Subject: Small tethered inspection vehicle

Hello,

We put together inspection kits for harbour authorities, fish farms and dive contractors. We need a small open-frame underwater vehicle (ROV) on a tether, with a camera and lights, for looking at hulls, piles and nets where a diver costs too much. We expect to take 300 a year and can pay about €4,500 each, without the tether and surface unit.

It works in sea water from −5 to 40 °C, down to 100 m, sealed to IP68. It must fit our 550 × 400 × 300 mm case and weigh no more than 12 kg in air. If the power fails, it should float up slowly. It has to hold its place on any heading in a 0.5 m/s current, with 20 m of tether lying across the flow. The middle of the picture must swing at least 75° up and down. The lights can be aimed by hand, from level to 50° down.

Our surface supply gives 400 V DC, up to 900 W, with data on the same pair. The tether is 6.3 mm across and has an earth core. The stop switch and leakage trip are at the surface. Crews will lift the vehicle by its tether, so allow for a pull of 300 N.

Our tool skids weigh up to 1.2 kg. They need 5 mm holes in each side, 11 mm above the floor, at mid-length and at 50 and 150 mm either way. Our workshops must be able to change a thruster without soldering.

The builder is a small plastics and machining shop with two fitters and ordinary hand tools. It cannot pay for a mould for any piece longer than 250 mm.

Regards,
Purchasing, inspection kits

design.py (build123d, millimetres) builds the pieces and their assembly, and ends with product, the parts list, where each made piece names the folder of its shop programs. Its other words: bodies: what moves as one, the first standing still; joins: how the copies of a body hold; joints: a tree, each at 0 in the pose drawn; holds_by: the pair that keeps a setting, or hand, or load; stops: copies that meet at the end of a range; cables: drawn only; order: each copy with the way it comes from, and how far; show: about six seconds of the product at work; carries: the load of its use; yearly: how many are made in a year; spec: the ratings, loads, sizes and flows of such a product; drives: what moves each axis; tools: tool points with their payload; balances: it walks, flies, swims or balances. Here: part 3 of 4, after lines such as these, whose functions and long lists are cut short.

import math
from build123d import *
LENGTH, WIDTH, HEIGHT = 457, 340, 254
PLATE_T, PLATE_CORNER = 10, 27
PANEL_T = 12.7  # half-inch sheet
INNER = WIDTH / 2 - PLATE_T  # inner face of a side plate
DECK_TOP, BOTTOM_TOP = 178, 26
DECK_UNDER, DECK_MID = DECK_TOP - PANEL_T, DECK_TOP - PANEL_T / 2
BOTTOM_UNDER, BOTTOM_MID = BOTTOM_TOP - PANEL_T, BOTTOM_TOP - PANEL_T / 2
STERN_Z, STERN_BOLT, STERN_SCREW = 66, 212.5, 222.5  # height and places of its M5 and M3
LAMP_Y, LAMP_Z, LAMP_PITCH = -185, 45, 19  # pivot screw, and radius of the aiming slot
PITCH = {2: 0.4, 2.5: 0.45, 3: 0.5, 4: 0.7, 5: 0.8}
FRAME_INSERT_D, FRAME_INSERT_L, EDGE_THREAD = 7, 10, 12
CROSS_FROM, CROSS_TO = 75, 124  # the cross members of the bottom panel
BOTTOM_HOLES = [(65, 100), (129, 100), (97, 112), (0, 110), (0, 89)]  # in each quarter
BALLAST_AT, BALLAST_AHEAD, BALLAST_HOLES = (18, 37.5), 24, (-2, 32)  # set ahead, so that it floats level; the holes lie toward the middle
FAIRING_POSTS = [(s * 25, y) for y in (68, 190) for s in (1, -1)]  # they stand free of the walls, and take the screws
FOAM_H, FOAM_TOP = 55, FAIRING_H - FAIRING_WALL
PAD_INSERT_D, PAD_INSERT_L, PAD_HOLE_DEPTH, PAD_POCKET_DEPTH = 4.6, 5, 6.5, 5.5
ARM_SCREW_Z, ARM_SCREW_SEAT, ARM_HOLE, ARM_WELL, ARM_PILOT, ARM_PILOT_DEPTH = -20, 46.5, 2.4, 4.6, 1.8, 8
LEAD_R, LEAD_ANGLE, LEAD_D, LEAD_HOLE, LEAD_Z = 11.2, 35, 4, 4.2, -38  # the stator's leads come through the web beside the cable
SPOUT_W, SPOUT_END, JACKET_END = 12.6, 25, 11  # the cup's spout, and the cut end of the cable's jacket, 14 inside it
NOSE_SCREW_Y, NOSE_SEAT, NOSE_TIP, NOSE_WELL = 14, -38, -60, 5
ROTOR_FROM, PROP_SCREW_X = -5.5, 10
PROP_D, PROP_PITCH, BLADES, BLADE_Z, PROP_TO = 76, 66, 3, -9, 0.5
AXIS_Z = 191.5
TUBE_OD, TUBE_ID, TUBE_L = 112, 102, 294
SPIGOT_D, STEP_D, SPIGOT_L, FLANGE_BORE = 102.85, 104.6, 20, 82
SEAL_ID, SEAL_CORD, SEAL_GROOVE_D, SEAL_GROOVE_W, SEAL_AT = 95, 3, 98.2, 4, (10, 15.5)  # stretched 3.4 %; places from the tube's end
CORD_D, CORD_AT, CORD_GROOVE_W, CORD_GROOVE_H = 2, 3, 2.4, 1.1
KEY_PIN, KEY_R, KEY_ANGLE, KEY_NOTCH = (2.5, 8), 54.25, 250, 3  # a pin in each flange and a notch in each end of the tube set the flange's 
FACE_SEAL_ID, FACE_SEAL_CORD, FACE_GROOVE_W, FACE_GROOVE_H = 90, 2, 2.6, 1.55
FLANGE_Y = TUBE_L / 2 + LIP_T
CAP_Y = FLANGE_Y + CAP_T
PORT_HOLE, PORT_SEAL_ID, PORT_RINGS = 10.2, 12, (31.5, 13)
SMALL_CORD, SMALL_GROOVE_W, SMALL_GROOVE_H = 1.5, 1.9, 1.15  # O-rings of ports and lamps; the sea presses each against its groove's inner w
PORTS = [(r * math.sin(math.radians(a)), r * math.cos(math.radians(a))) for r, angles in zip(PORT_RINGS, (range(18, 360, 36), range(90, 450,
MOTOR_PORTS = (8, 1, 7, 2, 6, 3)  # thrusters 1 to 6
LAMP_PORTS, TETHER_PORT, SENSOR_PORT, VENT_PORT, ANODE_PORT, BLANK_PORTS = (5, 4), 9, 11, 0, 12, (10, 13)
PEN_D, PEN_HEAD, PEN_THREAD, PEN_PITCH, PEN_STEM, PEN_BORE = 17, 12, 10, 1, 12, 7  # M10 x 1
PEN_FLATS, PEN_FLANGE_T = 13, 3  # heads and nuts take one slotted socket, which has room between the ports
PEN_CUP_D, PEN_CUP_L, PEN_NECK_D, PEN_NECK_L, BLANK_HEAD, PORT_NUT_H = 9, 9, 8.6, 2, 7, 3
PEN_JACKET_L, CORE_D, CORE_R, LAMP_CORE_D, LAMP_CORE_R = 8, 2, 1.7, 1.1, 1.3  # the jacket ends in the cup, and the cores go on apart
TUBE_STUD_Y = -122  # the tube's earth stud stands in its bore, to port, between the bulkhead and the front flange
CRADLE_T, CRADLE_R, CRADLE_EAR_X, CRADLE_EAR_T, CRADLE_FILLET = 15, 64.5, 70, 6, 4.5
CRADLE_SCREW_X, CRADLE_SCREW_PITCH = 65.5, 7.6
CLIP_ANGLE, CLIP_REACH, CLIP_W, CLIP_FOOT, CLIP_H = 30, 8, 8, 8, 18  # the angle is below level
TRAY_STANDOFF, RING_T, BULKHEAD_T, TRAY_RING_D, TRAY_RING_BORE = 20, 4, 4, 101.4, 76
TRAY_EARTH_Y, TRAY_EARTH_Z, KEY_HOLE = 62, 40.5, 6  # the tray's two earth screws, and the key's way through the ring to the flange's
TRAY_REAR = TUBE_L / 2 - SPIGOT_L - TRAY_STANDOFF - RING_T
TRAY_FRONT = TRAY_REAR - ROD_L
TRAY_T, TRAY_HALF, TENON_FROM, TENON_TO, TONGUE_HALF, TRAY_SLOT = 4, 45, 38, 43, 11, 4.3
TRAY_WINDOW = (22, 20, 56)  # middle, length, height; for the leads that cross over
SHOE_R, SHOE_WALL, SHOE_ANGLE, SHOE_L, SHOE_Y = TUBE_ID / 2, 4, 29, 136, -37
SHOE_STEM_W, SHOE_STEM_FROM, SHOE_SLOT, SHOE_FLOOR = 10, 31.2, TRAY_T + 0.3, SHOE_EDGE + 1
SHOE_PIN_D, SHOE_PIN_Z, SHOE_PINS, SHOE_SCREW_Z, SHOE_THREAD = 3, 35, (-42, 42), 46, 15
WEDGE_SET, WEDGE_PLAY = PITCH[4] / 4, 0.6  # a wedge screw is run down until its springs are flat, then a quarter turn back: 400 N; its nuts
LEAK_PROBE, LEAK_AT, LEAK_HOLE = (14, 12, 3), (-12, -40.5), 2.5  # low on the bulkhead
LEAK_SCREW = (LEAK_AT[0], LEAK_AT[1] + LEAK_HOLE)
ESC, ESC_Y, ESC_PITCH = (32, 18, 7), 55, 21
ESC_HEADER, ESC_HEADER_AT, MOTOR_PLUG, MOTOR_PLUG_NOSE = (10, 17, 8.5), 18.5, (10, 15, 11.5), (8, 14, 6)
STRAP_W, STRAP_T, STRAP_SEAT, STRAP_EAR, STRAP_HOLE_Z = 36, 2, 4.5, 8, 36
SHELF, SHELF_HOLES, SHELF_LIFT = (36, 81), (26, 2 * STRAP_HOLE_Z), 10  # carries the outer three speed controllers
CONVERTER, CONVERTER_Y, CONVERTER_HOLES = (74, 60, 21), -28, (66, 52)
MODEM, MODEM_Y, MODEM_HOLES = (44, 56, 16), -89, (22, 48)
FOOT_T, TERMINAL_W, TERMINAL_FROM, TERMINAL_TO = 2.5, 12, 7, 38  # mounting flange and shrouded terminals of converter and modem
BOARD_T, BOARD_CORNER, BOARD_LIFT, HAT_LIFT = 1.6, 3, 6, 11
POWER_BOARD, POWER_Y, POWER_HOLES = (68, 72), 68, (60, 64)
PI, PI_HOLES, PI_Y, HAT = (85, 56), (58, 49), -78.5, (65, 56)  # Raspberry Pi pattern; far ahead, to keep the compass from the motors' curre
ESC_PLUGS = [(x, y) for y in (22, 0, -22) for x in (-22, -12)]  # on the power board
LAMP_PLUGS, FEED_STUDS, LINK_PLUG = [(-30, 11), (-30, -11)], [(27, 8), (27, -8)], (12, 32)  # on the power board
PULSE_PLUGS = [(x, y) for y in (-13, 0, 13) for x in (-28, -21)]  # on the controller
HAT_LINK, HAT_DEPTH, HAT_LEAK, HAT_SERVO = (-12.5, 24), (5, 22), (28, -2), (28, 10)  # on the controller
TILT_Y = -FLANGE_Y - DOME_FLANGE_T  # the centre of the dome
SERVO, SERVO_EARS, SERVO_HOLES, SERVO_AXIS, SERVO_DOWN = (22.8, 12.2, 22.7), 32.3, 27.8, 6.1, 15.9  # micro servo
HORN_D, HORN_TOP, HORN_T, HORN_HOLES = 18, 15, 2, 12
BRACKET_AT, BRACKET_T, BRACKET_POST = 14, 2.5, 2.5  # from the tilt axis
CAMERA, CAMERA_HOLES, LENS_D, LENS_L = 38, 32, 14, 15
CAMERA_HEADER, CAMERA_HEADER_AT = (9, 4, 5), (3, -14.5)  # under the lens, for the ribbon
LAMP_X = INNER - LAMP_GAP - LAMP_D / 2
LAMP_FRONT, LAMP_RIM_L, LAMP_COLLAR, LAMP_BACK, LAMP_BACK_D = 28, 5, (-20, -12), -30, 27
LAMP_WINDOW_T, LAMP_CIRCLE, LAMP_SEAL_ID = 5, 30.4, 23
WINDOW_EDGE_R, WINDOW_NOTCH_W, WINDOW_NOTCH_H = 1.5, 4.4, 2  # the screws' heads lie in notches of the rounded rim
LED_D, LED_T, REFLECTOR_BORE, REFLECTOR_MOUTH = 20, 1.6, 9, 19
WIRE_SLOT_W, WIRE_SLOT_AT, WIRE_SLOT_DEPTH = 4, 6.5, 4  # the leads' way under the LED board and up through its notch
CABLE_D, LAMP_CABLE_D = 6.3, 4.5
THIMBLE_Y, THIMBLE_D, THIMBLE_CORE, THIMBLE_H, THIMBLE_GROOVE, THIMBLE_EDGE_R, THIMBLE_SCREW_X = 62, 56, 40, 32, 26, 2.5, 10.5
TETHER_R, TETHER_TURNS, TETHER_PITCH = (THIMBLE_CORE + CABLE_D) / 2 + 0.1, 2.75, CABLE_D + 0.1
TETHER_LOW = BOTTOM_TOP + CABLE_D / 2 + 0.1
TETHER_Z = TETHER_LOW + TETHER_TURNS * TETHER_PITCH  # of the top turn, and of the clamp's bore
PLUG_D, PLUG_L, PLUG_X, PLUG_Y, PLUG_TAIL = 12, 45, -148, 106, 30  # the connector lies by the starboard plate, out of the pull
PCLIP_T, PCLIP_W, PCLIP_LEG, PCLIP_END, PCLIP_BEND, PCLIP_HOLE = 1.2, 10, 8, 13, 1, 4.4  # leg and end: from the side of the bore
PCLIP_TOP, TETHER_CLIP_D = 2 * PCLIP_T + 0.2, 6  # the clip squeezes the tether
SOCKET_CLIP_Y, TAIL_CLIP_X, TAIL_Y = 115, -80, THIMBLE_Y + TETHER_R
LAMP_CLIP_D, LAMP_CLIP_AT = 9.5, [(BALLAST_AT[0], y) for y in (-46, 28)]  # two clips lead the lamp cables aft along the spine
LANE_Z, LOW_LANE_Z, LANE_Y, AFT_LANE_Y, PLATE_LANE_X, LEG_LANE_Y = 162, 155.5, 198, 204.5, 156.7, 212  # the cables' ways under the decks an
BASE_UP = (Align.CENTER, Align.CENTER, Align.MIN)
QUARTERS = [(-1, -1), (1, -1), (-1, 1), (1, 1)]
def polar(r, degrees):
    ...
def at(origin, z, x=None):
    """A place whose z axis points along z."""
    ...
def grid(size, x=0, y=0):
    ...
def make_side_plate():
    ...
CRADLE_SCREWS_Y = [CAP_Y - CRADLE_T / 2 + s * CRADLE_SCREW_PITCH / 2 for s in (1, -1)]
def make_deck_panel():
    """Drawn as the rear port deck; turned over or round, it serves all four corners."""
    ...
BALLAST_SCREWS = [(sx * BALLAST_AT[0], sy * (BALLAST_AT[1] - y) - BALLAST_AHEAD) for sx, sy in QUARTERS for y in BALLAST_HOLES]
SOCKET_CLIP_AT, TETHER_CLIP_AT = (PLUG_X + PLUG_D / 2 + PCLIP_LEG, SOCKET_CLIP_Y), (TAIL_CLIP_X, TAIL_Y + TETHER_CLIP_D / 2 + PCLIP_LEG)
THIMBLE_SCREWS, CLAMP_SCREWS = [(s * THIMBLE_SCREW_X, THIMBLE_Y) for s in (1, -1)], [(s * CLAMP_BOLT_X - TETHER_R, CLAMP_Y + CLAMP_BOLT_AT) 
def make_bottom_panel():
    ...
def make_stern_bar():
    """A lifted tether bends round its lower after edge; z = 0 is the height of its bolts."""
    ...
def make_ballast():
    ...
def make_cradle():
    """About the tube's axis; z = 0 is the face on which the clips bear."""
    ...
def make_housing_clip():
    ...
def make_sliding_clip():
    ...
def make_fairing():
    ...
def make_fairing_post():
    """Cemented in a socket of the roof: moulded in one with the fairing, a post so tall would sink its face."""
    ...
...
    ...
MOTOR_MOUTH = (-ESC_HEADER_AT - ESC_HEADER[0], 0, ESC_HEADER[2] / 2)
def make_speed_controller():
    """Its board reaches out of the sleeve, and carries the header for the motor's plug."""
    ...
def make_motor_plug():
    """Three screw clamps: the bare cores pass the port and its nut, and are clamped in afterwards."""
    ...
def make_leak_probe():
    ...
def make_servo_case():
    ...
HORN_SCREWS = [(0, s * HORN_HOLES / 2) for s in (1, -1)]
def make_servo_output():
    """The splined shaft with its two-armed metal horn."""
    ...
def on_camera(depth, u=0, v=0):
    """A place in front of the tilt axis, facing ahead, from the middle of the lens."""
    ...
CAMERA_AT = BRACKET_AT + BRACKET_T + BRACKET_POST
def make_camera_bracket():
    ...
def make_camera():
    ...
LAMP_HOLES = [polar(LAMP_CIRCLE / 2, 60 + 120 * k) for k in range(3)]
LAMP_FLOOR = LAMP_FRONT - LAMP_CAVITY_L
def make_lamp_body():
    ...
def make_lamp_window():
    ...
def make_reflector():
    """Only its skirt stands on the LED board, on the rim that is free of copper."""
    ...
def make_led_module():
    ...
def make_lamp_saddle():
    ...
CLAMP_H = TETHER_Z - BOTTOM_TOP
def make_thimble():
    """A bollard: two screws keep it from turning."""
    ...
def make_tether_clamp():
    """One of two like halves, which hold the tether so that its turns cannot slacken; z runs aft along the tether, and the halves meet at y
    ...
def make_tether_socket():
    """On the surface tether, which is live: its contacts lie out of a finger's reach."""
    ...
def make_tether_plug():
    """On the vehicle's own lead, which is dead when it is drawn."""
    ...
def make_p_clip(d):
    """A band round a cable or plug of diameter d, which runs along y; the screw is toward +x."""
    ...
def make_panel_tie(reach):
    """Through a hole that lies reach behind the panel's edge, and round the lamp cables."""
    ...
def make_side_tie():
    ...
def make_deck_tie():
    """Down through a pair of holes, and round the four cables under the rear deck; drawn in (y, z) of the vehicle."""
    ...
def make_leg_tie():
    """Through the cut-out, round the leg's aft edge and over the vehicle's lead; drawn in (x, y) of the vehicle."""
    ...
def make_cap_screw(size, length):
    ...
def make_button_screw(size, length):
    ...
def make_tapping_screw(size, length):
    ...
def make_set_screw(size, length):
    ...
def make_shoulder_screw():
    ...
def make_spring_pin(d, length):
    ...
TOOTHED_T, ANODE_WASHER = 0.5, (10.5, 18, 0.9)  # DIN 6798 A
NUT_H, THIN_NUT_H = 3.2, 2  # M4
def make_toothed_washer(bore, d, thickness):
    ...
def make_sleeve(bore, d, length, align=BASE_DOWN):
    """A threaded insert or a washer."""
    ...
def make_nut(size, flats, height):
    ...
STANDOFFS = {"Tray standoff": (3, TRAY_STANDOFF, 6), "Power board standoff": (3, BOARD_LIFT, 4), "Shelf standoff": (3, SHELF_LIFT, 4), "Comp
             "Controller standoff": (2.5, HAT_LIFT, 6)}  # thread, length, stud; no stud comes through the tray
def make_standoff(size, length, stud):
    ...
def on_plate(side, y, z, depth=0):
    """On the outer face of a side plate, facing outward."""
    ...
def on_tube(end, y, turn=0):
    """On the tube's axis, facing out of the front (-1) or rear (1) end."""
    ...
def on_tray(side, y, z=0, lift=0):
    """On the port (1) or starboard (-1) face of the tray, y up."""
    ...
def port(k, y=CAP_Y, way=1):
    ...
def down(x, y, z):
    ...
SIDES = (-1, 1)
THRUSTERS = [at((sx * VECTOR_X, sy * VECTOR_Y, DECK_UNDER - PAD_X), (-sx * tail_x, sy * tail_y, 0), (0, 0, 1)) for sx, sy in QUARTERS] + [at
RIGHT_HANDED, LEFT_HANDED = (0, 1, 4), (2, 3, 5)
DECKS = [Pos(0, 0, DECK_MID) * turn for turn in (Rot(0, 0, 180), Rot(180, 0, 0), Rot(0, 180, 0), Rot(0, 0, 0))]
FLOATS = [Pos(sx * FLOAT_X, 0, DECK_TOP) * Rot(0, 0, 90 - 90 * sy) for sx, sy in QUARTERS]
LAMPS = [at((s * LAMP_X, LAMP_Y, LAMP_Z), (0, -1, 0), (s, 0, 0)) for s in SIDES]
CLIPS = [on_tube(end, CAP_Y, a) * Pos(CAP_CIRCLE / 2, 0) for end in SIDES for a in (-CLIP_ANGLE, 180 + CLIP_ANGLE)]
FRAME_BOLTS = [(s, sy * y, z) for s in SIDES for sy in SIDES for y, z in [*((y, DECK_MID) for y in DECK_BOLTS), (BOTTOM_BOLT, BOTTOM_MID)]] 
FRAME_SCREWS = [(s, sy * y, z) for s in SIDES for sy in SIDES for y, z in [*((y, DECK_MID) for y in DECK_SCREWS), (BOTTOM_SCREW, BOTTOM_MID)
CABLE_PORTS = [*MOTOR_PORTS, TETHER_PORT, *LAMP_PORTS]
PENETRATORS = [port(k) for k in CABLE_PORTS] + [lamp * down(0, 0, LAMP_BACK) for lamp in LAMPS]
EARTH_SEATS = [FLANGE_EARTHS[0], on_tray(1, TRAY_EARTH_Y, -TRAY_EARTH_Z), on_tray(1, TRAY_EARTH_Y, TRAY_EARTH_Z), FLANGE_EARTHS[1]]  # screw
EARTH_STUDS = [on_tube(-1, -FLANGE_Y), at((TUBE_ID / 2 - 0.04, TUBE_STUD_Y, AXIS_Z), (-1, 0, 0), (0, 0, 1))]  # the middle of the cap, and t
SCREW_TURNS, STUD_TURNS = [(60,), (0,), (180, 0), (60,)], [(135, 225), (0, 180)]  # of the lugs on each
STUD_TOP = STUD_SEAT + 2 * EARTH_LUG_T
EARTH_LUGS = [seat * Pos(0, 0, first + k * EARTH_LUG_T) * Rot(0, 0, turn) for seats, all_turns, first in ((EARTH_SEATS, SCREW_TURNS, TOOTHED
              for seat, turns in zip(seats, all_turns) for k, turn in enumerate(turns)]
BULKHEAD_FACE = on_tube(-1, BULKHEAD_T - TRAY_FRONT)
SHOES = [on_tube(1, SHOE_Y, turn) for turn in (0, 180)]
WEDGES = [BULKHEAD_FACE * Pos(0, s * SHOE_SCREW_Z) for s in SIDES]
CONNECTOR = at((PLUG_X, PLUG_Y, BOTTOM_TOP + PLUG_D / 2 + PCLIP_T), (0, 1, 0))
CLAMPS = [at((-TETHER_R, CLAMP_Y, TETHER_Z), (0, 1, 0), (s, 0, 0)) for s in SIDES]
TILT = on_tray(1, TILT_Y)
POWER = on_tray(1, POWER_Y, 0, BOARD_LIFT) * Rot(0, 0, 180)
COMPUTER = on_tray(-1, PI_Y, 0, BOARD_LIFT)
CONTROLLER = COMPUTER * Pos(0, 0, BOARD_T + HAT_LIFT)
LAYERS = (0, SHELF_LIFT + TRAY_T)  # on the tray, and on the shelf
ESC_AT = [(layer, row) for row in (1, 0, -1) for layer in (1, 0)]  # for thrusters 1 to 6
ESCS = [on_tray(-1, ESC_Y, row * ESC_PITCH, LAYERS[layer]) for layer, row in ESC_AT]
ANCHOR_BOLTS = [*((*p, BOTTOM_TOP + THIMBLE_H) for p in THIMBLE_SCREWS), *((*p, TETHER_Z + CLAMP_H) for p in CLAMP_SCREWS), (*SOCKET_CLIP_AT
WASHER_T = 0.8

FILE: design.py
# ================================================================ cable ways
def run(radius, *corners, body="frame"):
    """Points and directions along straights that are joined by bends of this radius."""
    p = [Vector(c) for c in corners]
    out = [(p[0], p[1] - p[0])]
    for a, b, c in zip(p, p[1:], p[2:]):
        u, v = (b - a).normalized(), (c - b).normalized()
        lead = radius * math.tan(math.radians(u.get_angle(v)) / 2)
        out += [(b - u * lead, u), (b + v * lead, v)]
    out.append((p[-1], p[-1] - p[-2]))
    kept = [step for step, following in zip(out, out[1:]) if (step[0] - following[0]).length > 0.5] + out[-1:]
    return [[body, [round(x, 2) for x in point], [round(x, 3) for x in way.normalized()]] for point, way in kept]


def cable(d, *corners, finish="black rubber"):
    return {"d": d, "finish": finish, "through": run(3.1 * d, *corners)}


def spot(place, x, y, z):
    return tuple((place * Pos(x, y, z)).position)


def inside(x, y, z):
    """A point in the tube, z from its axis."""
    return x, y, AXIS_Z + z


STEM_END, JACKET_Y, TETHER_YELLOW = CAP_Y - PEN_STEM, CAP_Y + JACKET_Z, "#f2c21a plastic"
ESC_FRONT, LEAD_LANE, EARTH_WIRE = ESC_Y - ESC[0] / 2, TRAY_WINDOW[0], CORE_D


def potted_cores(k, d, r, colours, *way):
    """The cores of the cable in port k: from the end of its jacket through the resin, and on side by side. A colour of None leaves that core out."""
    middle = Vector(spot(port(k), 0, 0, JACKET_Z))
    starts = [Vector(spot(port(k), *p, JACKET_Z)) for p in cores_at(r)]
    return [cable(d, start, *[Vector(corner) + start - middle for corner in way], finish=f"{colour} plastic") for start, colour in zip(starts, colours) if colour]


def motor_cable(k):
    """From the potting cup, along the side plate, into its penetrator; from there its three cores, without the jacket, to the plug."""
    s, (px, pz) = SIDES[k % 2], PORTS[MOTOR_PORTS[k]]
    start, plug = spot(THRUSTERS[k], JACKET_END, 0, LEAD_Z), spot(ESCS[k] * Pos(MOTOR_MOUTH), -MOTOR_PLUG[0], 0, 0)
    way = [[(*start[:2], LANE_Z), (s * PLATE_LANE_X, -70, LANE_Z), (s * PLATE_LANE_X, AFT_LANE_Y, LANE_Z)],
           [(*start[:2], LANE_Z), (s * 148, 138, LANE_Z), (s * 148, LANE_Y, LANE_Z)],
           [(s * (PLATE_LANE_X - 2), y, z) for y, z in ((0, start[2]), (22, LOW_LANE_Z), (LANE_Y, LOW_LANE_Z))]][k // 2]
    _, y, z = way[-1]
    return [cable(CABLE_D, start, *way, (s * 47, y, z), inside(px, y, pz), inside(px, JACKET_Y, pz)),
            *potted_cores(MOTOR_PORTS[k], CORE_D, CORE_R, ("blue", "white", "black"), inside(px, STEM_END - 11, pz), (plug[0], TRAY_REAR + 7, plug[2]), plug)]


def lamp_cable(k):
    """In a loop that lets the lamp be aimed, along the front cross member, where it is tied, aft along the spine, and up between the rear jets to the cap and the power board."""
    s, lying, clipped, colours = SIDES[k], BOTTOM_TOP + LAMP_CABLE_D / 2 + 0.1, BOTTOM_TOP + PCLIP_T + LAMP_CLIP_D / 2, ("red", "black", "white")
    beside = (LAMP_CABLE_D + 0.1) / 2
    x = LAMP_CLIP_AT[0][0] + PCLIP_LEG + LAMP_CLIP_D / 2 - s * beside
    (px, pz), plug, lamp, body = PORTS[LAMP_PORTS[1 - k]], spot(POWER, -POWER_BOARD[0] / 2, LAMP_PLUGS[k][1], BOARD_T + 3), LAMPS[k], f"lamp {k + 1}"
    in_lamp, slot = run(0, spot(lamp, 0, 0, LAMP_BACK - JACKET_Z), spot(lamp, 0, 0, LAMP_BACK - PEN_HEAD - 1), body=body), LAMP_FLOOR - WIRE_SLOT_DEPTH / 2 - 0.5
    cores = [{"d": LAMP_CORE_D, "finish": f"{colour} plastic", "through": run(3.4, *[spot(PENETRATORS[len(CABLE_PORTS) + k], *p, z) for z in (JACKET_Z, -PEN_STEM - 1, -PEN_STEM - 4)],
              *[spot(lamp, x, 1.2 * n, z) for x, z in ((0, 0), (0, slot), (-7.2, slot), (-7.2, LAMP_FLOOR + LED_T))], body=body)} for n, p, colour in zip((-1, 0, 1), cores_at(LAMP_CORE_R), colours)]
    loop = [[(-LAMP_X, -96, LAMP_Z), (-LAMP_X, -76, LAMP_Z), (-112, -76, 43), (-112, -116.3, lying), (x, -116.3, lying)],
            [(LAMP_X, -141, LAMP_Z), (LAMP_X, -121, LAMP_Z), (95, -121, 43), (95, -92, 39), (124, -92, 34), (124, -121.3, lying),
             (-136, -121.3, lying), (-136, -92, lying), (-112, -92, lying), (-60, -106.5, lying), (x, -106.5, lying)]][k]
    rest = cable(LAMP_CABLE_D, *loop, (x, -74, clipped), (x, 41, clipped), (x + 3, 62, 85), (-1.2 * s * beside, 140, 119), (-1.2 * s * beside, 187, 119), inside(px, 187, pz), inside(px, JACKET_Y, pz))
    way = [[inside(13, 116, -27), (plug[0], 110, plug[2])], [inside(7, 114, -28), (plug[0] - 4, 110, plug[2])]][k]
    return [{**rest, "through": in_lamp + rest["through"][1:]}, *cores, *potted_cores(LAMP_PORTS[1 - k], LAMP_CORE_D, LAMP_CORE_R, colours, inside(px, STEM_END - 14, pz), *way, plug)]


def tether():
    """The surface tether comes in through its clamp, goes round the thimble, which takes its pull, and through a clip to the socket.
    The vehicle's own lead goes from the plug up the starboard leg and along under the rear deck, over the jets, to the rear cap."""
    clipped, (px, pz), leg = BOTTOM_TOP + PCLIP_T + TETHER_CLIP_D / 2, PORTS[TETHER_PORT], -PLATE_LANE_X
    socket, plug = spot(CONNECTOR, 0, 0, 0), spot(CONNECTOR, 0, 0, PLUG_L + PLUG_TAIL)
    turns = [["frame", [round(v, 2) for v in (x, THIMBLE_Y + y, TETHER_Z - TETHER_PITCH * a / 360)], [round(v, 3) for v in (*polar(1, a + 270), 0)]]
             for a in range(0, round(360 * TETHER_TURNS), 45) for x, y in [polar(TETHER_R, a + 180)]]
    tail = cable(CABLE_D, (0, TAIL_Y, TETHER_LOW), (-45, TAIL_Y, TETHER_LOW), (TAIL_CLIP_X + 12, TAIL_Y, clipped), (TAIL_CLIP_X - 12, TAIL_Y, clipped), (PLUG_X, TAIL_Y, socket[2]), socket, finish=TETHER_YELLOW)
    lead = cable(CABLE_D, plug, (PLUG_X, 201.5, plug[2]), (leg, 201.5, 80), (leg, LEG_LANE_Y, 108), (leg, LEG_LANE_Y, LOW_LANE_Z), (-131, AFT_LANE_Y, LOW_LANE_Z), (-88, AFT_LANE_Y, LOW_LANE_Z), (-66, 213, LOW_LANE_Z + 1),
                 (-40, 218, LANE_Z + 4), (18, 218, LANE_Z + 4), inside(18, 218, pz + 2), inside(px, 188, pz), inside(px, JACKET_Y, pz), finish=TETHER_YELLOW)
    return [{**tail, "through": [["frame", [-TETHER_R, LENGTH / 2, TETHER_Z], [0, -1, 0]], *turns, *tail["through"]]}, lead]


def controller_leads(k):
    """A speed controller's supply pair, through the tray's window to the power board, and its pulse lead to the controller board."""
    layer, row = ESC_AT[k]
    slot, x = 2 * (1 + row) + layer, -(TRAY_T + ESC[2]) / 2 - LAYERS[layer]
    supply, pulse = spot(POWER, *ESC_PLUGS[slot], BOARD_T + 11), spot(CONTROLLER, *PULSE_PLUGS[slot], BOARD_T + 7)
    start, lane, signal = [row * z for z in ((18, 18, 15), (23.5, 23.5, 17.5))[layer]] if row else ((4, 10, 0.5), (-4, -10, 4))[layer]
    port_x, starboard_x = 37 - 4 * layer, -37 - 4 * layer
    return [cable(3.6, inside(x, ESC_FRONT, start), inside(x, LEAD_LANE, lane), inside(port_x, LEAD_LANE, lane), (port_x, *supply[1:]), supply, finish="red plastic"),
            cable(2, inside(x, ESC_FRONT, signal), inside(x, ESC_FRONT - 7, signal), inside(starboard_x, ESC_FRONT - 7, signal), (starboard_x, *pulse[1:]), pulse, finish="white plastic")]


TERMINAL_Z, LINE_X, EARTH_X = TERMINAL_TO - 4, 13.5, 20


def line_leads():
    """400 V: the tether's pair to the converter, and on to the modem."""
    px, pz = PORTS[TETHER_PORT]
    return [*potted_cores(TETHER_PORT, CORE_D, CORE_R, (None, "orange", "orange"), inside(px, STEM_END - 11, pz), inside(20, 118, 27), inside(20, 103, 27), inside(24, 88, 32.5), inside(24, 44, 32.5),
                          inside(LINE_X - 1, 22, TERMINAL_Z), inside(LINE_X - 1, CONVERTER_Y + TERMINAL_W / 2, TERMINAL_Z)),
            cable(3, inside(LINE_X, CONVERTER_Y - TERMINAL_W / 2, TERMINAL_Z), inside(LINE_X, MODEM_Y + TERMINAL_W / 2, TERMINAL_Z), finish="orange plastic")]


def earth_leads():
    """Tether > cap's stud > tray > converter > tube's stud > front flange, and tray > rear flange. The leads to the cap and to the bow each lie in a service loop."""
    core = spot(port(TETHER_PORT), *cores_at(CORE_R)[0], JACKET_Z)
    rear, below, ahead, astern, front, cap_in, cap_out, tube_in, tube_out = [[spot(lug, EARTH_LUG_L + d, 0, EARTH_LUG_D / 2) for d in (-1, 7.2)] for lug in EARTH_LUGS]
    loop = lambda r, y, angles: [inside(x, y, z) for x, z in (polar(r, a) for a in angles)]
    ways = [[core, (core[0], 137, core[2]), inside(-20, 135, 18), *cap_in[::-1]],
            [*cap_out, *loop(38, 141, range(240, 420, 25)), inside(15.5, 126, 33), inside(15.5, 101, 32.5), inside(15.5, 92, 39), *astern[::-1]],
            [*rear, inside(26, 116, -24), inside(20, 106, -29), inside(18, 92, -38), *below[::-1]],
            [*ahead, inside(EARTH_X - 4, 28, TRAY_EARTH_Z), inside(EARTH_X, 0, TERMINAL_Z + 1), inside(EARTH_X, CONVERTER_Y + TERMINAL_W / 2, TERMINAL_Z + 1)],
            [inside(EARTH_X, CONVERTER_Y - TERMINAL_W / 2, TERMINAL_Z + 1), inside(EARTH_X, -66, TERMINAL_Z + 1), inside(27, -84, 17), inside(27, TUBE_STUD_Y, 18), *tube_in[::-1]],
            [*tube_out, inside(29, TUBE_STUD_Y, -17.5), inside(29, -60, -16), inside(27, -60, 0), inside(22, -128, 0), inside(20, -128, -28), *loop(37, -125.5, range(-80, -140, -20)), *front[::-1]]]
    return [cable(EARTH_WIRE, *way, finish="green plastic") for way in ways]

def tray_leads():
    top = BOARD_T + 7
    servo, depth = spot(CONTROLLER, *HAT_SERVO, top), spot(CONTROLLER, *HAT_DEPTH, top)
    link, leak = spot(CONTROLLER, HAT_LINK[0], HAT[1] / 2, BOARD_T + 2.5), spot(CONTROLLER, HAT[0] / 2, HAT_LEAK[1], BOARD_T + 2.5)
    feed, probe = spot(POWER, LINK_PLUG[0], POWER_BOARD[1] / 2, BOARD_T + 2.5), spot(BULKHEAD_FACE, LEAK_AT[0], LEAK_AT[1] + LEAK_PROBE[1] / 2, LEAK_PROBE[2] / 2)
    network, usb = spot(COMPUTER, JACK_X - NETWORK_BOOT[0], *NETWORK_AT), spot(COMPUTER, JACK_X - USB_GRIP[0], *USB_AT)
    (sx, sz), outlet = PORTS[SENSOR_PORT], CONVERTER_Y + CONVERTER[0] / 2
    (u, v), board, under, mouth = CAMERA_HEADER_AT, TILT * on_camera(CAMERA_AT), -CAMERA / 2 - 4, BOARD_T + CAMERA_HEADER[2]
    studs = [spot(POWER, *p, BOARD_T + 8) for p in FEED_STUDS]
    return [*[cable(5, inside(x, outlet, side), inside(x, outlet + 8, side), (x, y - 8, z), (x, y, z), finish=colour)
              for (x, y, z), side, colour in zip(studs, (-2.6, 2.6), ("red plastic", "black plastic"))],
            cable(3.5, network, inside(network[0], 17, -22), inside(LINE_X, 17, -24), inside(LINE_X, 0, -TERMINAL_Z), inside(LINE_X, MODEM_Y + TERMINAL_W / 2, -TERMINAL_Z), finish="blue plastic"),
            cable(2.2, feed, inside(*feed[:2], -44), inside(feed[0], 42, -44), inside(-18, 42, -44), inside(-22, 24, -36), inside(-30, -12, -20), inside(-30, -12, 20), inside(link[0], -16, 36),
                  inside(*link[:2], 36), link, finish="grey plastic"),
            cable(1.6, probe, inside(*probe[:2], -24), inside(leak[0], probe[1], -14), (leak[0], probe[1], leak[2]), leak, finish="grey plastic"),
            cable(2, inside(sx, STEM_END, sz), inside(sx, STEM_END - 10, sz + 2.5), inside(-32, 116, -10.5), inside(-32, 96, -10.5), inside(-33, 46, 23.5), inside(-37.5, 10, 23.5), (-37.5, *depth[1:]), depth, finish="grey plastic"),
            *[cable(1.3, inside(TRAY_T / 2 - SERVO_DOWN, TILT_Y + 13, 3.5 + k * 1.4), inside(-26, TILT_Y + 13, 3.5 + k * 1.4), inside(-30, -122, 9 + k * 1.6), (-37, servo[1], servo[2] + 2 * k),
                    (*servo[:2], servo[2] + 2 * k), finish=f"{colour} plastic") for k, colour in ((1, "brown"), (0, "red"), (-1, "orange"))],
            *[{"d": 1.2, "finish": "light grey plastic", "through": run(3.7, *[spot(board, *p) for p in (
                (u + n, v, mouth), (u + n, v, mouth + 5), (u + n, under, mouth + 5), (u + n, under, -3 - n), (-28, under, -3 - n), (-28, -5 - n, -3 - n), (-28, -5 - n, -13))], body="camera")
               + run(8, *[inside(x, y, -6.5 - n) for x, y in ((-31, -136), (-33.5, -120), (-33.5, usb[1] + 9))], (usb[0], usb[1] + 9, usb[2] - n), (*usb[:2], usb[2] - n))} for n in (-1.95, -0.65, 0.65, 1.95)]]


# ================================================================ order of assembly
def copies(piece, *numbers):
    return [f"{piece}-{n}" for n in numbers]


def share(piece, k, each):
    """The copies that belong to unit k, counted from 0."""
    return copies(piece, *range(k * each + 1, (k + 1) * each + 1))


def put(names, way=None, travel=30):
    step = {"put": [names] if isinstance(names, str) else names}
    return step if way is None else {**step, "from": [round(v, 5) for v in way], "travel": travel}


def bring(names, *path):
    """In by several straight moves, listed from the place outward."""
    return {"put": names, "path": [list(move) for move in path]}


def propeller_of(k):
    return f"Right-hand propeller-{RIGHT_HANDED.index(k) + 1}" if k in RIGHT_HANDED else f"Left-hand propeller-{LEFT_HANDED.index(k) + 1}"


def thruster_steps(k):
    n, frame = k + 1, Plane(THRUSTERS[k])
    aft, pad = frame.z_dir, frame.x_dir
    return [
        {"group": f"rotor {n}", "steps": [put(f"Rotor base-{n}"), put(f"Rotor shaft-{n}", aft, 45), put(f"Flux ring-{n}", -aft, 45), put(f"Motor magnet ring-{n}", -aft, 45),
                                          put(propeller_of(k), aft, 25), put(share("Propeller screw, nylon patch", k, 2), aft, 10)]},
        {"group": f"core {n}", "steps": [put(f"Thruster base-{n}"), put(f"Bush-{2 * k + 1}", -aft, 10), put(f"Motor stator-{n}", aft, 40), {"put": [f"Splice potting-{n}"], "in_place": "poured"},
                                         put(f"Bush-{2 * k + 2}", aft, 10), put(f"@rotor {n}", aft, 45), put(f"Shaft collar-{n}", -aft, 10), put(f"Collar screw, nylon patch-{n}", -pad, 6),
                                         put(f"Nose cone-{n}", -aft, 10), put(share("Nose screw", k, 2), -aft, 25)]},
        {"group": f"thruster {n}", "steps": [put(f"Duct-{n}"), put(share("Pad insert", k, 4), pad, 8), put(f"Duct liner-{n}", -aft, 35), put(f"Tail cone-{n}", aft, 20), put(f"@core {n}", -aft, 35),
                                             *[put(screw, way, 14) for screw, way in zip(share("Arm screw", k, 4), (pad, frame.y_dir, -pad, -frame.y_dir))]]}]


UP, DOWN, AHEAD, ASTERN, PORT, STARBOARD = (0, 0, 1), (0, 0, -1), (0, -1, 0), (0, 1, 0), (1, 0, 0), (-1, 0, 0)


def inserts_of(side, end=None):
    """The inserts of a deck, or with no end, of one side of the bottom panel."""
    return [f"Frame insert-{i + 1}" for i, (s, y, z) in enumerate(FRAME_BOLTS) if s == side and (z == BOTTOM_MID if end is None else z == DECK_MID and y * end > 0)]


STERN_INSERTS = copies("Frame insert", len(FRAME_BOLTS) - 1, len(FRAME_BOLTS))  # starboard and port


def deck_steps(e):
    end, pair = SIDES[e], (2 * e, 2 * e + 1)
    return {"group": ("front deck", "rear deck")[e], "steps": [
        put(f"Cradle-{e + 1}"), put(share("Deck panel", e, 2), UP), put(share("Cradle screw", e, 4), DOWN, 20), put(inserts_of(-1, end), STARBOARD, 12), put(inserts_of(1, end), PORT, 12),
        *[step for k in pair for step in (put(f"@thruster {k + 1}", DOWN, 10), put(share("Mount screw, nylon patch", k, 4), UP, 20))]]}


def lamp_steps(k):
    n = k + 1
    return {"group": f"lamp {n}", "steps": [
        put(f"Lamp body-{n}"), put(f"Port O-ring-{len(PORTS) + n}", ASTERN, 5), put(f"Penetrator-{len(CABLE_PORTS) + n}", ASTERN, 15), {"put": [f"Lamp cable potting-{2 + n}"], "in_place": "poured"},
        put(f"LED module-{n}", AHEAD, 10), put(f"Reflector-{n}", AHEAD, 10), put(f"Lamp O-ring-{n}", AHEAD, 5), put(f"Lamp window-{n}", AHEAD, 5), put(share("Window screw", k, 3), AHEAD, 10)]}


def stud_steps(k, enter):
    """Two lugs and a toothed washer between the nuts of an earth stud."""
    return [enter(name) for name in (f"Earth nut-{2 * k + 1}", *copies("Earth lug", 6 + 2 * k, 7 + 2 * k), f"Toothed washer-{len(EARTH_SEATS) + k + 1}", f"Earth nut-{2 * k + 2}")]


def earth_steps(n, way, *lugs):
    return [put(f"Toothed washer-{n}", way, 5), *[put(f"Earth lug-{lug}", way, 8) for lug in lugs], put(f"Earth screw, nylon patch-{n}", way, 15)]


def strap_steps(layer):
    return [put([f"Speed controller-{k + 1}" for k, (own, _) in enumerate(ESC_AT) if own == layer], STARBOARD, 10), put(f"Controller strap-{layer + 1}", STARBOARD, 12), put(share("Strap screw", layer, 2), STARBOARD, 15)]


def housing_steps():
    """Each penetrator is potted on its cable and then goes into the cap; the leads inside are plugged in last, in the open, before the tube goes over them."""
    pottings = [*share("Cable potting", 0, 7), *share("Lamp cable potting", 0, 2)]
    from_mouth = lambda name: bring([name], (-13, 0, 0), (0, -80, 0))
    return [
        *[{"group": f"gland {n}", "steps": [put(f"Penetrator-{n}"), {"put": [resin], "in_place": "poured"}]} for n, resin in enumerate(pottings, 1)],
        {"group": "cap", "steps": [
            put("Rear cap-1"), put("Earth stud-1", AHEAD, 5), put(share("Port O-ring", 0, len(PORTS)), ASTERN, 5), put([*share("Blank plug", 0, len(BLANK_PORTS)), "Anode-1", "Depth sensor-1", "Relief valve-1"], ASTERN, 15),
            put([f"@gland {n + 1}" for n in range(len(pottings))], ASTERN, 15), put("Anode washer-1", AHEAD, 8), put(share("Port nut", 0, len(PORTS)), AHEAD, 8),
            *stud_steps(0, lambda name: put(name, AHEAD, 13))]},
        {"group": "plate", "steps": [
            put("Tray-1"), put("Heat shoe-1", UP, 15), put("Heat shoe-2", DOWN, 15), put(share("Shoe pin", 0, 4), PORT, 12),
            put(["Power converter-1", "Tether modem-1"], PORT), put(share("Module screw", 0, 8), PORT), put(share("Power board standoff", 0, 4), PORT, 10), put("Power board-1", PORT), put(share("Power board screw", 0, 4), PORT, 10),
            put(share("Shelf standoff", 0, 4), STARBOARD, 10), *strap_steps(0), put("Controller shelf-1", STARBOARD, 10), put(share("Shelf screw", 0, 4), STARBOARD, 12), *strap_steps(1),
            put([*share("Computer standoff", 0, 4), "Heat pad-1"], STARBOARD, 10), put("Computer-1", STARBOARD),
            put(share("Controller standoff", 0, 4), STARBOARD, 10), put("Controller board-1", STARBOARD), put(share("Controller screw", 0, 4), STARBOARD, 10), put(["Network plug-1", "Camera plug-1"], ASTERN, 16)]},
        {"group": "camera head", "steps": [put("Camera bracket-1"), put("Camera-1", AHEAD, 10), put(share("Camera screw", 0, 4), AHEAD, 10)]},
        {"group": "electronics", "steps": [
            put("Seal flange-2"), put("Key pin-2", ASTERN, 10), {"put": share("Radial O-ring", 1, 2), "in_place": "opened"}, *earth_steps(1, AHEAD, 1),
            put(share("Tray standoff", 0, 4), AHEAD, 10), put("Tray ring-1", AHEAD, 10), put(share("Tray rod", 0, 4), AHEAD, 12),
            put("@plate", AHEAD, 250), put("Bulkhead-1", AHEAD, 65), put([*share("Bulkhead screw", 0, 4), "Leak probe-1"], AHEAD, 15), put("Probe screw-1", AHEAD, 10), *earth_steps(2, PORT, 2),
            put(share("Wedge washer", 0, 2), AHEAD, 5), put(share("Wedge spring", 0, 2), AHEAD, 5),  # each screw is run through its nuts into its shoe, and the nuts are then jammed
            *[put(nut, way, 10) for k, way in enumerate((DOWN, UP)) for nut in share("Wedge nut", k, 2)], put(share("Wedge screw, nylon patch", 0, 2), AHEAD, 30),
            put(["Tilt servo case-1", "Tilt servo output-1"], PORT, 25), put(share("Servo screw", 0, 2), PORT, 8), put("@camera head", AHEAD, 35), put(share("Horn screw, nylon patch", 0, 2), PORT, 8),
            put("Face O-ring-2", ASTERN, 5), put("@cap", ASTERN, 12), put(share("Cap screw", 1, 4), ASTERN, 15), put(share("Motor plug", 0, 6), ASTERN, 9),
            *earth_steps(3, PORT, 3, 4)]},  # the cap's earth lead goes on last, and comes off first
        {"group": "bow", "steps": [put("Seal flange-1"), put("Key pin-1", AHEAD, 10), {"put": share("Radial O-ring", 0, 2), "in_place": "opened"},
                                   put("Face O-ring-1", AHEAD, 5), put("Dome-1", AHEAD, 10), put("Dome ring-1", AHEAD, 55), put(share("Cap screw", 0, 4), AHEAD, 15), *earth_steps(4, ASTERN, 5)]},  # with its own lead, loose at the other end
        {"group": "housing", "steps": [  # the shoes go in drawn back, and their screws then wedge them against the tube; the converter's and the bow's earth leads then meet on the tube's stud
            put("Pressure tube-1"), from_mouth("Earth stud-2"), put("@electronics", ASTERN, 350), *stud_steps(1, from_mouth),
            put("@bow", AHEAD, 80), {"put": share("Locking cord", 0, 2), "in_place": "threaded"},
            *[step for e, (clip, way) in enumerate((("Sliding clip", AHEAD), ("Housing clip", ASTERN))) for step in (put(share(clip, 0, 2), way, 10), put(share("Long cap screw", e, 2), way, 35))]]}]


def assembly_order():
    on_side = lambda piece, places, side, test: [f"{piece}-{i + 1}" for i, (s, y, z) in enumerate(places) if s == side and test(z)]
    fasten = lambda side, test: put(on_side("Frame bolt, nylon patch", FRAME_BOLTS, side, test) + on_side("Frame screw", FRAME_SCREWS, side, test), (side, 0, 0), 25)
    return [
        *[step for k in range(len(THRUSTERS)) for step in thruster_steps(k)], deck_steps(0), deck_steps(1), lamp_steps(0), lamp_steps(1),
        {"group": "bottom", "steps": [
            put("Bottom panel-1"), put(inserts_of(-1), STARBOARD, 12), put(inserts_of(1), PORT, 12), put(share("Ballast", 0, 4), DOWN, 10), put(share("Ballast washer", 0, 8), UP, 5), put(share("Ballast screw", 0, 8), UP),
            put(["Tether thimble-1", "Tether clamp-1", "Socket clip-1", "Tether clip-1"], UP, 10), put("Tether clamp-2", UP, 10), put(["Tether socket-1", "Tether plug-1"], ASTERN, 30), put(share("Anchor washer", 0, 5), UP, 5),
            put([*share("Thimble screw", 0, 2), *share("Clamp screw", 0, 2), "P-clip screw-1"], UP, 70), put(share("Anchor washer", 1, 5), DOWN, 15), put(share("Lock nut", 0, 5), DOWN, 15),
            put(share("Lamp cable clip", 0, 2), UP, 10), put(share("Cable clip washer", 0, 3), UP, 5), put(share("Cable clip screw", 0, 3), UP, 20)]},
        {"group": "stern", "steps": [put("Stern bar-1"), put(STERN_INSERTS[0], STARBOARD, 12), put(STERN_INSERTS[1], PORT, 12)]},
        put("Side plate-1"), put("@bottom", PORT), fasten(-1, lambda z: z == BOTTOM_MID), put(["@front deck", "@rear deck", "@stern"], PORT), fasten(-1, lambda z: z != BOTTOM_MID),
        put("Side plate-2", PORT), fasten(1, lambda z: True),
        *[step for k, way in ((4, STARBOARD), (5, PORT)) for step in (put(f"@thruster {k + 1}", UP, 130), put(share("Short mount screw, nylon patch", k - 4, 4), way, 20))],
        *[step for k, side in enumerate(SIDES) for step in (put(f"Lamp saddle-{k + 1}", (-side, 0, 0), 10), put(f"@lamp {k + 1}", (-side, 0, 0), 8), put(share("Lamp screw, nylon patch", k, 2), (side, 0, 0), 25))],
        *housing_steps(), put("@housing", UP, 130), put(share("Clip screw", 0, 2), ASTERN, 20), put(share("Shoulder screw", 0, 2), AHEAD, 20),
        {"put": share("Deck cable tie", 0, 4), "in_place": "tied"},
        *[step for n in range(1, 5) for step in ({"group": f"float {n}", "steps": [put(f"Fairing-{n}"), put(f"Foam core-{n}", DOWN, 80), put(share("Fairing post", n - 1, 4), DOWN, 80)]}, put(f"@float {n}", UP, 80))],
        *[step for k, (side, end) in enumerate(QUARTERS) for step in (bring(share("Fairing screw", 2 * k, 2), (0, 0, -100), (160 * side, 0, 0)), bring(share("Fairing screw", 2 * k + 1, 2), (0, 0, -22), (0, 60 * end, 0)))],
        {"put": [*share("Panel cable tie", 0, 2), "Middle cable tie-1", *share("Side cable tie", 0, 4), *share("Leg cable tie", 0, 2)], "in_place": "tied"}]


# ================================================================ list of pieces
def made(name, material, finish, **more):
    return {name: {"folder": name.lower().replace(" ", "_").replace("-", "_"), "material": material, "finish": finish, **more}}


def stainless(standard, *names):
    return {name: {"bought": standard, "material": "stainless steel 316", "finish": "stainless steel"} for name in names}


def unit(name, bought, material, finish, grams, *threads, **more):
    return {name: {"bought": bought, "material": material, "finish": finish, "grams": grams, **({"threads": list(threads)} if threads else {}), **more}}


def thread(male, d, z0, z1, x=0, y=0, pitch=None):
    return {"male": male, "d": d, "pitch": pitch or PITCH[d], "from": [x, y, z0], "to": [x, y, z1]}


BRASS = 0.0085  # g/mm3


def standoff(name, size, length, stud):
    depth = min(length - 1, 8)
    grams = BRASS * (math.sqrt(3) / 2 * (size + 2.5) ** 2 * length + math.pi / 4 * size ** 2 * (stud - depth))
    return unit(name, f"male-female hexagon standoff M{size} x {length} + {stud}, brass", "brass", "brass", round(grams, 1), thread(True, size, 0, -stud), thread(False, size, length, length - depth))


def o_ring(name, bore, cord):
    return {name: {"bought": f"ORING {bore}x{cord}", "material": "rubber NBR", "finish": "black rubber"}}


ALUMINIUM, BLACK, ANODISED, YELLOW = "aluminium 6061-T6", "#1e1e20 plastic", "black anodised", "#f5c21e plastic"
STEM = thread(True, PEN_THREAD, -PEN_NECK_L, -PEN_STEM, pitch=PEN_PITCH)
MOTOR = "frameless brushless outrunner motor 2811, potted to run flooded, 9 slots, 12 poles, sensorless, 16 V 12.5 A 135 W, 0.3 N m"
SERVO_NAME = "hobby servo micro 13 g, metal gears, with potentiometer, 5 V, 0.18 N m"
CONNECTOR_NAME = "underwater in-line cable connector, plug and socket with locking sleeve, 2 poles and earth, 600 V 10 A, touch-proof socket, earth mates first"

if __name__ == "__main__":
    side_plate, deck, bottom, ballast, cradle, clip = make_side_plate(), make_deck_panel(), make_bottom_panel(), make_ballast(), make_cradle(), make_housing_clip()
    fairing, post, foam = make_fairing(), make_fairing_post(), make_foam_core()
    duct, liner, base, nose, tail, right, left = make_duct(), make_duct_liner(), make_thruster_base(), make_nose_cone(), make_tail_cone(), make_propeller(), make_left_propeller()
    rotor, flux, shaft, collar, stator, magnets, bush = make_rotor_base(), make_flux_ring(), make_shaft(), make_collar(), make_stator(), make_magnet_ring(), make_bush()
    flange, penetrator, blank, cord, rod, shoe, strap, esc = make_seal_flange(), make_penetrator(), make_blank_plug(), make_locking_cord(), make_tray_rod(), make_heat_shoe(), make_strap(), make_speed_controller()
    lamp_body, window, reflector, led, saddle = make_lamp_body(), make_lamp_window(), make_reflector(), make_led_module(), make_lamp_saddle()
    seal, face_seal, port_seal, lamp_seal = make_o_ring(SEAL_GROOVE_D, SEAL_CORD), make_o_ring(FACE_SEAL_ID, FACE_SEAL_CORD), make_o_ring(PORT_SEAL_ID, SMALL_CORD), make_o_ring(LAMP_SEAL_ID, SMALL_CORD)
    potting, lamp_potting = make_potting(CABLE_D, CORE_D, CORE_R), make_potting(LAMP_CABLE_D, LAMP_CORE_D, LAMP_CORE_R)
    panel_tie, side_tie, deck_tie, leg_tie = make_panel_tie(CROSS_TO - BOTTOM_HOLES[2][1]), make_side_tie(), make_deck_tie(), make_leg_tie()
    clamp, stud, wedge_spring = make_tether_clamp(), make_earth_stud(), make_wedge_spring()
    lamp_clip, sliding_clip, splice, motor_plug, lug, toothed = make_p_clip(LAMP_CLIP_D), make_sliding_clip(), make_splice_potting(), make_motor_plug(), make_earth_lug(), make_toothed_washer(4.3, 8, TOOTHED_T)
    shoulder_screw, key_pin, shoe_pin = make_shoulder_screw(), make_spring_pin(*KEY_PIN), make_spring_pin(SHOE_PIN_D, SHOE_STEM_W)
    m2x6, m2x8, m25x6, m3x6, m3x8, m3x12, m3x14, m3x16, m3x20, m3x30 = (make_cap_screw(*s) for s in ((2, 6), (2, 8), (2.5, 6), (3, 6), (3, 8), (3, 12), (3, 14), (3, 16), (3, 20), (3, 30)))
    m4x10, m4x12, m4x16, m4x25, m4x55, m4x65 = (make_cap_screw(4, length) for length in (10, 12, 16, 25, 55, 65))
    bolt, prop_screw, set_screw = make_button_screw(5, 16), make_button_screw(3, 6), make_set_screw(3, 4)
    fairing_screw, thruster_screw, camera_screw = make_tapping_screw(2.5, 20), make_tapping_screw(2.2, 9.5), make_tapping_screw(2.2, 6.5)
    frame_insert, pad_insert, washer = make_sleeve(5, FRAME_INSERT_D, FRAME_INSERT_L), make_sleeve(3, PAD_INSERT_D, PAD_INSERT_L), make_sleeve(4.3, 9, WASHER_T, BASE_UP)
    port_nut, lock_nut, nut, thin_nut = make_nut(PEN_THREAD, PEN_FLATS, PORT_NUT_H), make_nut(4, 7, 5), make_nut(4, 7, NUT_H), make_nut(4, 7, THIN_NUT_H)
    tray_standoff, power_standoff, shelf_standoff, pi_standoff, hat_standoff = (make_standoff(*sizes) for sizes in STANDOFFS.values())
    assembly = Compound(children=[
        Pos(0, 0, BOTTOM_MID) * bottom,  # Bottom panel-1
        Pos(0, 0, STERN_Z) * make_stern_bar(),  # Stern bar-1
        *[at((x, 0, 0), (1, 0, 0), (0, 1, 0)) * side_plate for x in (-WIDTH / 2, INNER)],  # Side plate
        *[place * deck for place in DECKS],  # Deck panel
        *[on_plate(*p, PLATE_T) * frame_insert for p in FRAME_BOLTS],  # Frame insert
        *[on_plate(*p) * bolt for p in FRAME_BOLTS],  # Frame bolt, nylon patch
        *[on_plate(*p) * m3x20 for p in FRAME_SCREWS],  # Frame screw
        *[Pos(sx * BALLAST_AT[0], sy * BALLAST_AT[1] - BALLAST_AHEAD, BOTTOM_UNDER) * Rot(0, 0, 90 + 90 * sy) * ballast for sx, sy in QUARTERS],  # Ballast
        *[Pos(x, y, BOTTOM_TOP) * washer for x, y in BALLAST_SCREWS],  # Ballast washer
        *[Pos(x, y, BOTTOM_TOP + WASHER_T) * m4x25 for x, y in BALLAST_SCREWS],  # Ballast screw
        *[on_tube(end, CAP_Y) * cradle for end in SIDES],  # Cradle
        *[down(sx * CRADLE_SCREW_X, sy * y, DECK_UNDER - CRADLE_EAR_T) * m4x16 for sx, sy in QUARTERS for y in CRADLE_SCREWS_Y],  # Cradle screw
        *[place * Pos(0, 0, FOAM_TOP - FOAM_H) * foam for place in FLOATS],  # Foam core
        *[place * fairing for place in FLOATS],  # Fairing
        *[place * Pos(p) * post for place in FLOATS for p in FAIRING_POSTS],  # Fairing post
        *[place * down(x, y, -PANEL_T) * fairing_screw for place in FLOATS for x, y in FAIRING_POSTS],  # Fairing screw
        *[t * duct for t in THRUSTERS],  # Duct
        *[t * liner for t in THRUSTERS],  # Duct liner
        *[t * hole * pad_insert for t in THRUSTERS for hole in PAD_HOLES],  # Pad insert
        *[t * hole * Pos(0, 0, PANEL_T) * m3x16 for t in THRUSTERS[:4] for hole in PAD_HOLES],  # Mount screw, nylon patch
        *[t * hole * Pos(0, 0, PLATE_T) * m3x14 for t in THRUSTERS[4:] for hole in PAD_HOLES],  # Short mount screw, nylon patch
        *[t * tail for t in THRUSTERS],  # Tail cone
        *[t * base for t in THRUSTERS],  # Thruster base
        *[t * radial(ARM_SCREW_SEAT, ARM_SCREW_Z, a) * thruster_screw for t in THRUSTERS for a in range(0, 360, 90)],  # Arm screw
        *[t * nose for t in THRUSTERS],  # Nose cone
        *[t * down(0, s * NOSE_SCREW_Y, NOSE_SEAT) * thruster_screw for t in THRUSTERS for s in SIDES],  # Nose screw
        *[t * place * bush for t in THRUSTERS for place in BUSH_SEATS],  # Bush
        *[t * stator for t in THRUSTERS],  # Motor stator
        *[t * splice for t in THRUSTERS],  # Splice potting
        *[t * magnets for t in THRUSTERS],  # Motor magnet ring
        *[t * flux for t in THRUSTERS],  # Flux ring
        *[t * rotor for t in THRUSTERS],  # Rotor base
        *[t * shaft for t in THRUSTERS],  # Rotor shaft
        *[t * collar for t in THRUSTERS],  # Shaft collar
        *[t * radial(SHAFT_FLAT + 4, SET_SCREW_Z, 180) * set_screw for t in THRUSTERS],  # Collar screw, nylon patch
        *[THRUSTERS[k] * right for k in RIGHT_HANDED],  # Right-hand propeller
        *[THRUSTERS[k] * left for k in LEFT_HANDED],  # Left-hand propeller
        *[t * Pos(s * PROP_SCREW_X, 0, PROP_TO) * prop_screw for t in THRUSTERS for s in SIDES],  # Propeller screw, nylon patch
        on_tube(1, 0) * make_tube(),  # Pressure tube-1
        *[on_tube(end, FLANGE_Y) * flange for end in SIDES],  # Seal flange
        *[on_tube(end, FLANGE_Y) * Pos(KEY_AT) * key_pin for end in SIDES],  # Key pin
        *[on_tube(end, TUBE_L / 2 - z) * seal for end in SIDES for z in SEAL_AT],  # Radial O-ring
        *[on_tube(end, FLANGE_Y - FACE_GROOVE_H / 2) * face_seal for end in SIDES],  # Face O-ring
        *[on_tube(end, TUBE_L / 2 - CORD_AT, -90) * cord for end in SIDES],  # Locking cord
        on_tube(-1, FLANGE_Y) * make_dome(),  # Dome-1
        on_tube(-1, FLANGE_Y) * make_dome_ring(),  # Dome ring-1
        on_tube(1, FLANGE_Y) * make_rear_cap(),  # Rear cap-1
        *[on_tube(end, CAP_Y) * Pos(CAP_HOLES[k]) * m3x12 for end in SIDES for k in (0, 1, 3, 5)],  # Cap screw
        *[place * sliding_clip for place in CLIPS[:2]],  # Sliding clip
        *[place * clip for place in CLIPS[2:]],  # Housing clip
        *[place * Pos(0, 0, CLIP_H) * m3x30 for place in CLIPS],  # Long cap screw
        *[place * Pos(CLIP_REACH, 0) * shoulder_screw for place in CLIPS[:2]],  # Shoulder screw
        *[place * Pos(CLIP_REACH, 0, CLIP_FOOT) * m3x16 for place in CLIPS[2:]],  # Clip screw
        *[place * penetrator for place in PENETRATORS],  # Penetrator
        *[place * potting for place in PENETRATORS[:7]],  # Cable potting
        *[place * lamp_potting for place in PENETRATORS[7:]],  # Lamp cable potting
        *[port(k) * blank for k in BLANK_PORTS],  # Blank plug
        port(SENSOR_PORT) * make_depth_sensor(),  # Depth sensor-1
        port(VENT_PORT) * make_relief_valve(),  # Relief valve-1
        port(ANODE_PORT) * make_anode(),  # Anode-1
        *[place * Pos(0, 0, -SMALL_GROOVE_H / 2) * port_seal for place in [*map(port, range(len(PORTS))), *PENETRATORS[9:]]],  # Port O-ring
        *[port(k, FLANGE_Y - ANODE_WASHER[2] * (k == ANODE_PORT), -1) * port_nut for k in range(len(PORTS))],  # Port nut
        port(ANODE_PORT, FLANGE_Y, -1) * make_toothed_washer(*ANODE_WASHER),  # Anode washer-1
        *[seat * stud for seat in EARTH_STUDS],  # Earth stud
        *[seat * Pos(0, 0, z) * nut for seat in EARTH_STUDS for z in (STUD_FLANGE_T, STUD_TOP + TOOTHED_T)],  # Earth nut
        *[seat * toothed for seat in [*EARTH_SEATS, *(place * Pos(0, 0, STUD_TOP) for place in EARTH_STUDS)]],  # Toothed washer
        *[place * lug for place in EARTH_LUGS],  # Earth lug
        *[seat * Pos(0, 0, TOOTHED_T + len(turns) * EARTH_LUG_T) * m4x10 for seat, turns in zip(EARTH_SEATS, SCREW_TURNS)],  # Earth screw, nylon patch
        *[on_tube(-1, SPIGOT_L - TUBE_L / 2) * Pos(p) * tray_standoff for p in ROD_HOLES],  # Tray standoff
        on_tube(1, TRAY_REAR) * make_tray_ring(),  # Tray ring-1
        *[on_tube(1, TRAY_FRONT) * Pos(p) * rod for p in ROD_HOLES],  # Tray rod
        on_tube(-1, -TRAY_FRONT) * make_bulkhead(),  # Bulkhead-1
        *[BULKHEAD_FACE * Pos(p) * m3x12 for p in ROD_HOLES],  # Bulkhead screw
        on_tray(1, 0, 0, -TRAY_T / 2) * make_tray(),  # Tray-1
        *[place * shoe for place in SHOES],  # Heat shoe
        *[on_tray(1, SHOE_Y + y, s * SHOE_PIN_Z, (SHOE_STEM_W - TRAY_T) / 2) * Rot(0, 0, 90 * s) * shoe_pin for s in SIDES for y in SHOE_PINS],  # Shoe pin
        *[place * washer for place in WEDGES],  # Wedge washer
        *[place * Pos(0, 0, WASHER_T - (SPRING_FREE - SPRING_SET) / 2) * wedge_spring for place in WEDGES],  # Wedge spring
        *[place * Pos(0, 0, WASHER_T + SPRING_SET) * m4x25 for place in WEDGES],  # Wedge screw, nylon patch
        *[place * Pos(0, 0, -BULKHEAD_T - WEDGE_PLAY - n * THIN_NUT_H) * thin_nut for place in WEDGES for n in (1, 2)],  # Wedge nut

        *[place * esc for place in ESCS],  # Speed controller
        *[place * Pos(MOTOR_MOUTH) * motor_plug for place in ESCS],  # Motor plug
        *[on_tray(-1, ESC_Y, 0, lift) * strap for lift in LAYERS],  # Controller strap
        *[on_tray(-1, ESC_Y, 0, lift) * Pos(*p, STRAP_SEAT) * m3x8 for lift in LAYERS for p in STRAP_HOLES],  # Strap screw
        *[on_tray(-1, y, z) * shelf_standoff for y, z in grid(SHELF_HOLES, ESC_Y)],  # Shelf standoff
        on_tray(-1, ESC_Y, 0, SHELF_LIFT) * make_shelf(),  # Controller shelf-1
        *[on_tray(-1, y, z, LAYERS[1]) * m3x8 for y, z in grid(SHELF_HOLES, ESC_Y)],  # Shelf screw
        on_tray(1, CONVERTER_Y) * make_converter(),  # Power converter-1
        on_tray(1, MODEM_Y) * make_modem(),  # Tether modem-1
        *[on_tray(1, y, z, FOOT_T) * m3x6 for y, z in grid(CONVERTER_HOLES, CONVERTER_Y) + grid(MODEM_HOLES, MODEM_Y)],  # Module screw
        *[POWER * Pos(*p, -BOARD_LIFT) * power_standoff for p in grid(POWER_HOLES)],  # Power board standoff
        POWER * make_power_board(),  # Power board-1
        *[POWER * Pos(*p, BOARD_T) * m3x6 for p in grid(POWER_HOLES)],  # Power board screw
        *[COMPUTER * Pos(*p, -BOARD_LIFT) * pi_standoff for p in grid(PI_HOLES)],  # Computer standoff
        COMPUTER * Pos(PROCESSOR_X, 0, -BOARD_LIFT) * make_heat_pad(),  # Heat pad-1
        COMPUTER * make_computer(),  # Computer-1
        COMPUTER * Pos(JACK_X, *NETWORK_AT) * make_network_plug(),  # Network plug-1
        COMPUTER * Pos(JACK_X, *USB_AT) * make_camera_plug(),  # Camera plug-1
        *[COMPUTER * Pos(*p, BOARD_T) * hat_standoff for p in grid(PI_HOLES)],  # Controller standoff
        CONTROLLER * make_controller_board(),  # Controller board-1
        *[CONTROLLER * Pos(*p, BOARD_T) * m25x6 for p in grid(PI_HOLES)],  # Controller screw
        BULKHEAD_FACE * Pos(LEAK_AT) * make_leak_probe(),  # Leak probe-1
        BULKHEAD_FACE * Pos(*LEAK_SCREW, LEAK_PROBE[2]) * m2x8,  # Probe screw-1
        TILT * make_servo_case(),  # Tilt servo case-1
        TILT * make_servo_output(),  # Tilt servo output-1
        *[on_tray(1, y, 0, 2.5) * m2x6 for y in SERVO_SCREWS],  # Servo screw
        TILT * make_camera_bracket(),  # Camera bracket-1
        *[TILT * Pos(*p, HORN_TOP + BRACKET_T) * m2x6 for p in HORN_SCREWS],  # Horn screw, nylon patch
        TILT * on_camera(CAMERA_AT) * make_camera(),  # Camera-1
        *[TILT * on_camera(CAMERA_AT + BOARD_T, *p) * camera_screw for p in grid((CAMERA_HOLES, CAMERA_HOLES))],  # Camera screw
        *[lamp * lamp_body for lamp in LAMPS],  # Lamp body
        *[lamp * Pos(0, 0, LAMP_FLOOR) * led for lamp in LAMPS],  # LED module
        *[lamp * Pos(0, 0, LAMP_FLOOR + LED_T) * reflector for lamp in LAMPS],  # Reflector
        *[lamp * Pos(0, 0, LAMP_FRONT - SMALL_GROOVE_H / 2) * lamp_seal for lamp in LAMPS],  # Lamp O-ring
        *[lamp * Pos(0, 0, LAMP_FRONT) * window for lamp in LAMPS],  # Lamp window
        *[lamp * Pos(*p, LAMP_FRONT + LAMP_WINDOW_T - WINDOW_NOTCH_H) * m2x6 for lamp in LAMPS for p in LAMP_HOLES],  # Window screw
        *[lamp * saddle for lamp in LAMPS],  # Lamp saddle
        *[on_plate(s, LAMP_Y - dy, LAMP_Z) * m3x20 for s in SIDES for dy in (0, LAMP_PITCH)],  # Lamp screw, nylon patch
        Pos(0, THIMBLE_Y, BOTTOM_TOP) * make_thimble(),  # Tether thimble-1
        *[Pos(*p, BOTTOM_TOP + THIMBLE_H + WASHER_T) * m4x55 for p in THIMBLE_SCREWS],  # Thimble screw
        *[place * clamp for place in CLAMPS],  # Tether clamp
        *[Pos(*p, TETHER_Z + CLAMP_H + WASHER_T) * m4x65 for p in CLAMP_SCREWS],  # Clamp screw
        CONNECTOR * make_tether_socket(),  # Tether socket-1
        CONNECTOR * make_tether_plug(),  # Tether plug-1
        Pos(PLUG_X, SOCKET_CLIP_Y, BOTTOM_TOP) * make_p_clip(PLUG_D),  # Socket clip-1
        Pos(TAIL_CLIP_X, TAIL_Y, BOTTOM_TOP) * Rot(0, 0, 90) * make_p_clip(TETHER_CLIP_D),  # Tether clip-1
        *[place * washer for place in [*(Pos(p) for p in ANCHOR_BOLTS), *(down(x, y, BOTTOM_UNDER) for x, y, _ in ANCHOR_BOLTS)]],  # Anchor washer
        Pos(*SOCKET_CLIP_AT, BOTTOM_TOP + PCLIP_TOP + WASHER_T) * m4x25,  # P-clip screw-1
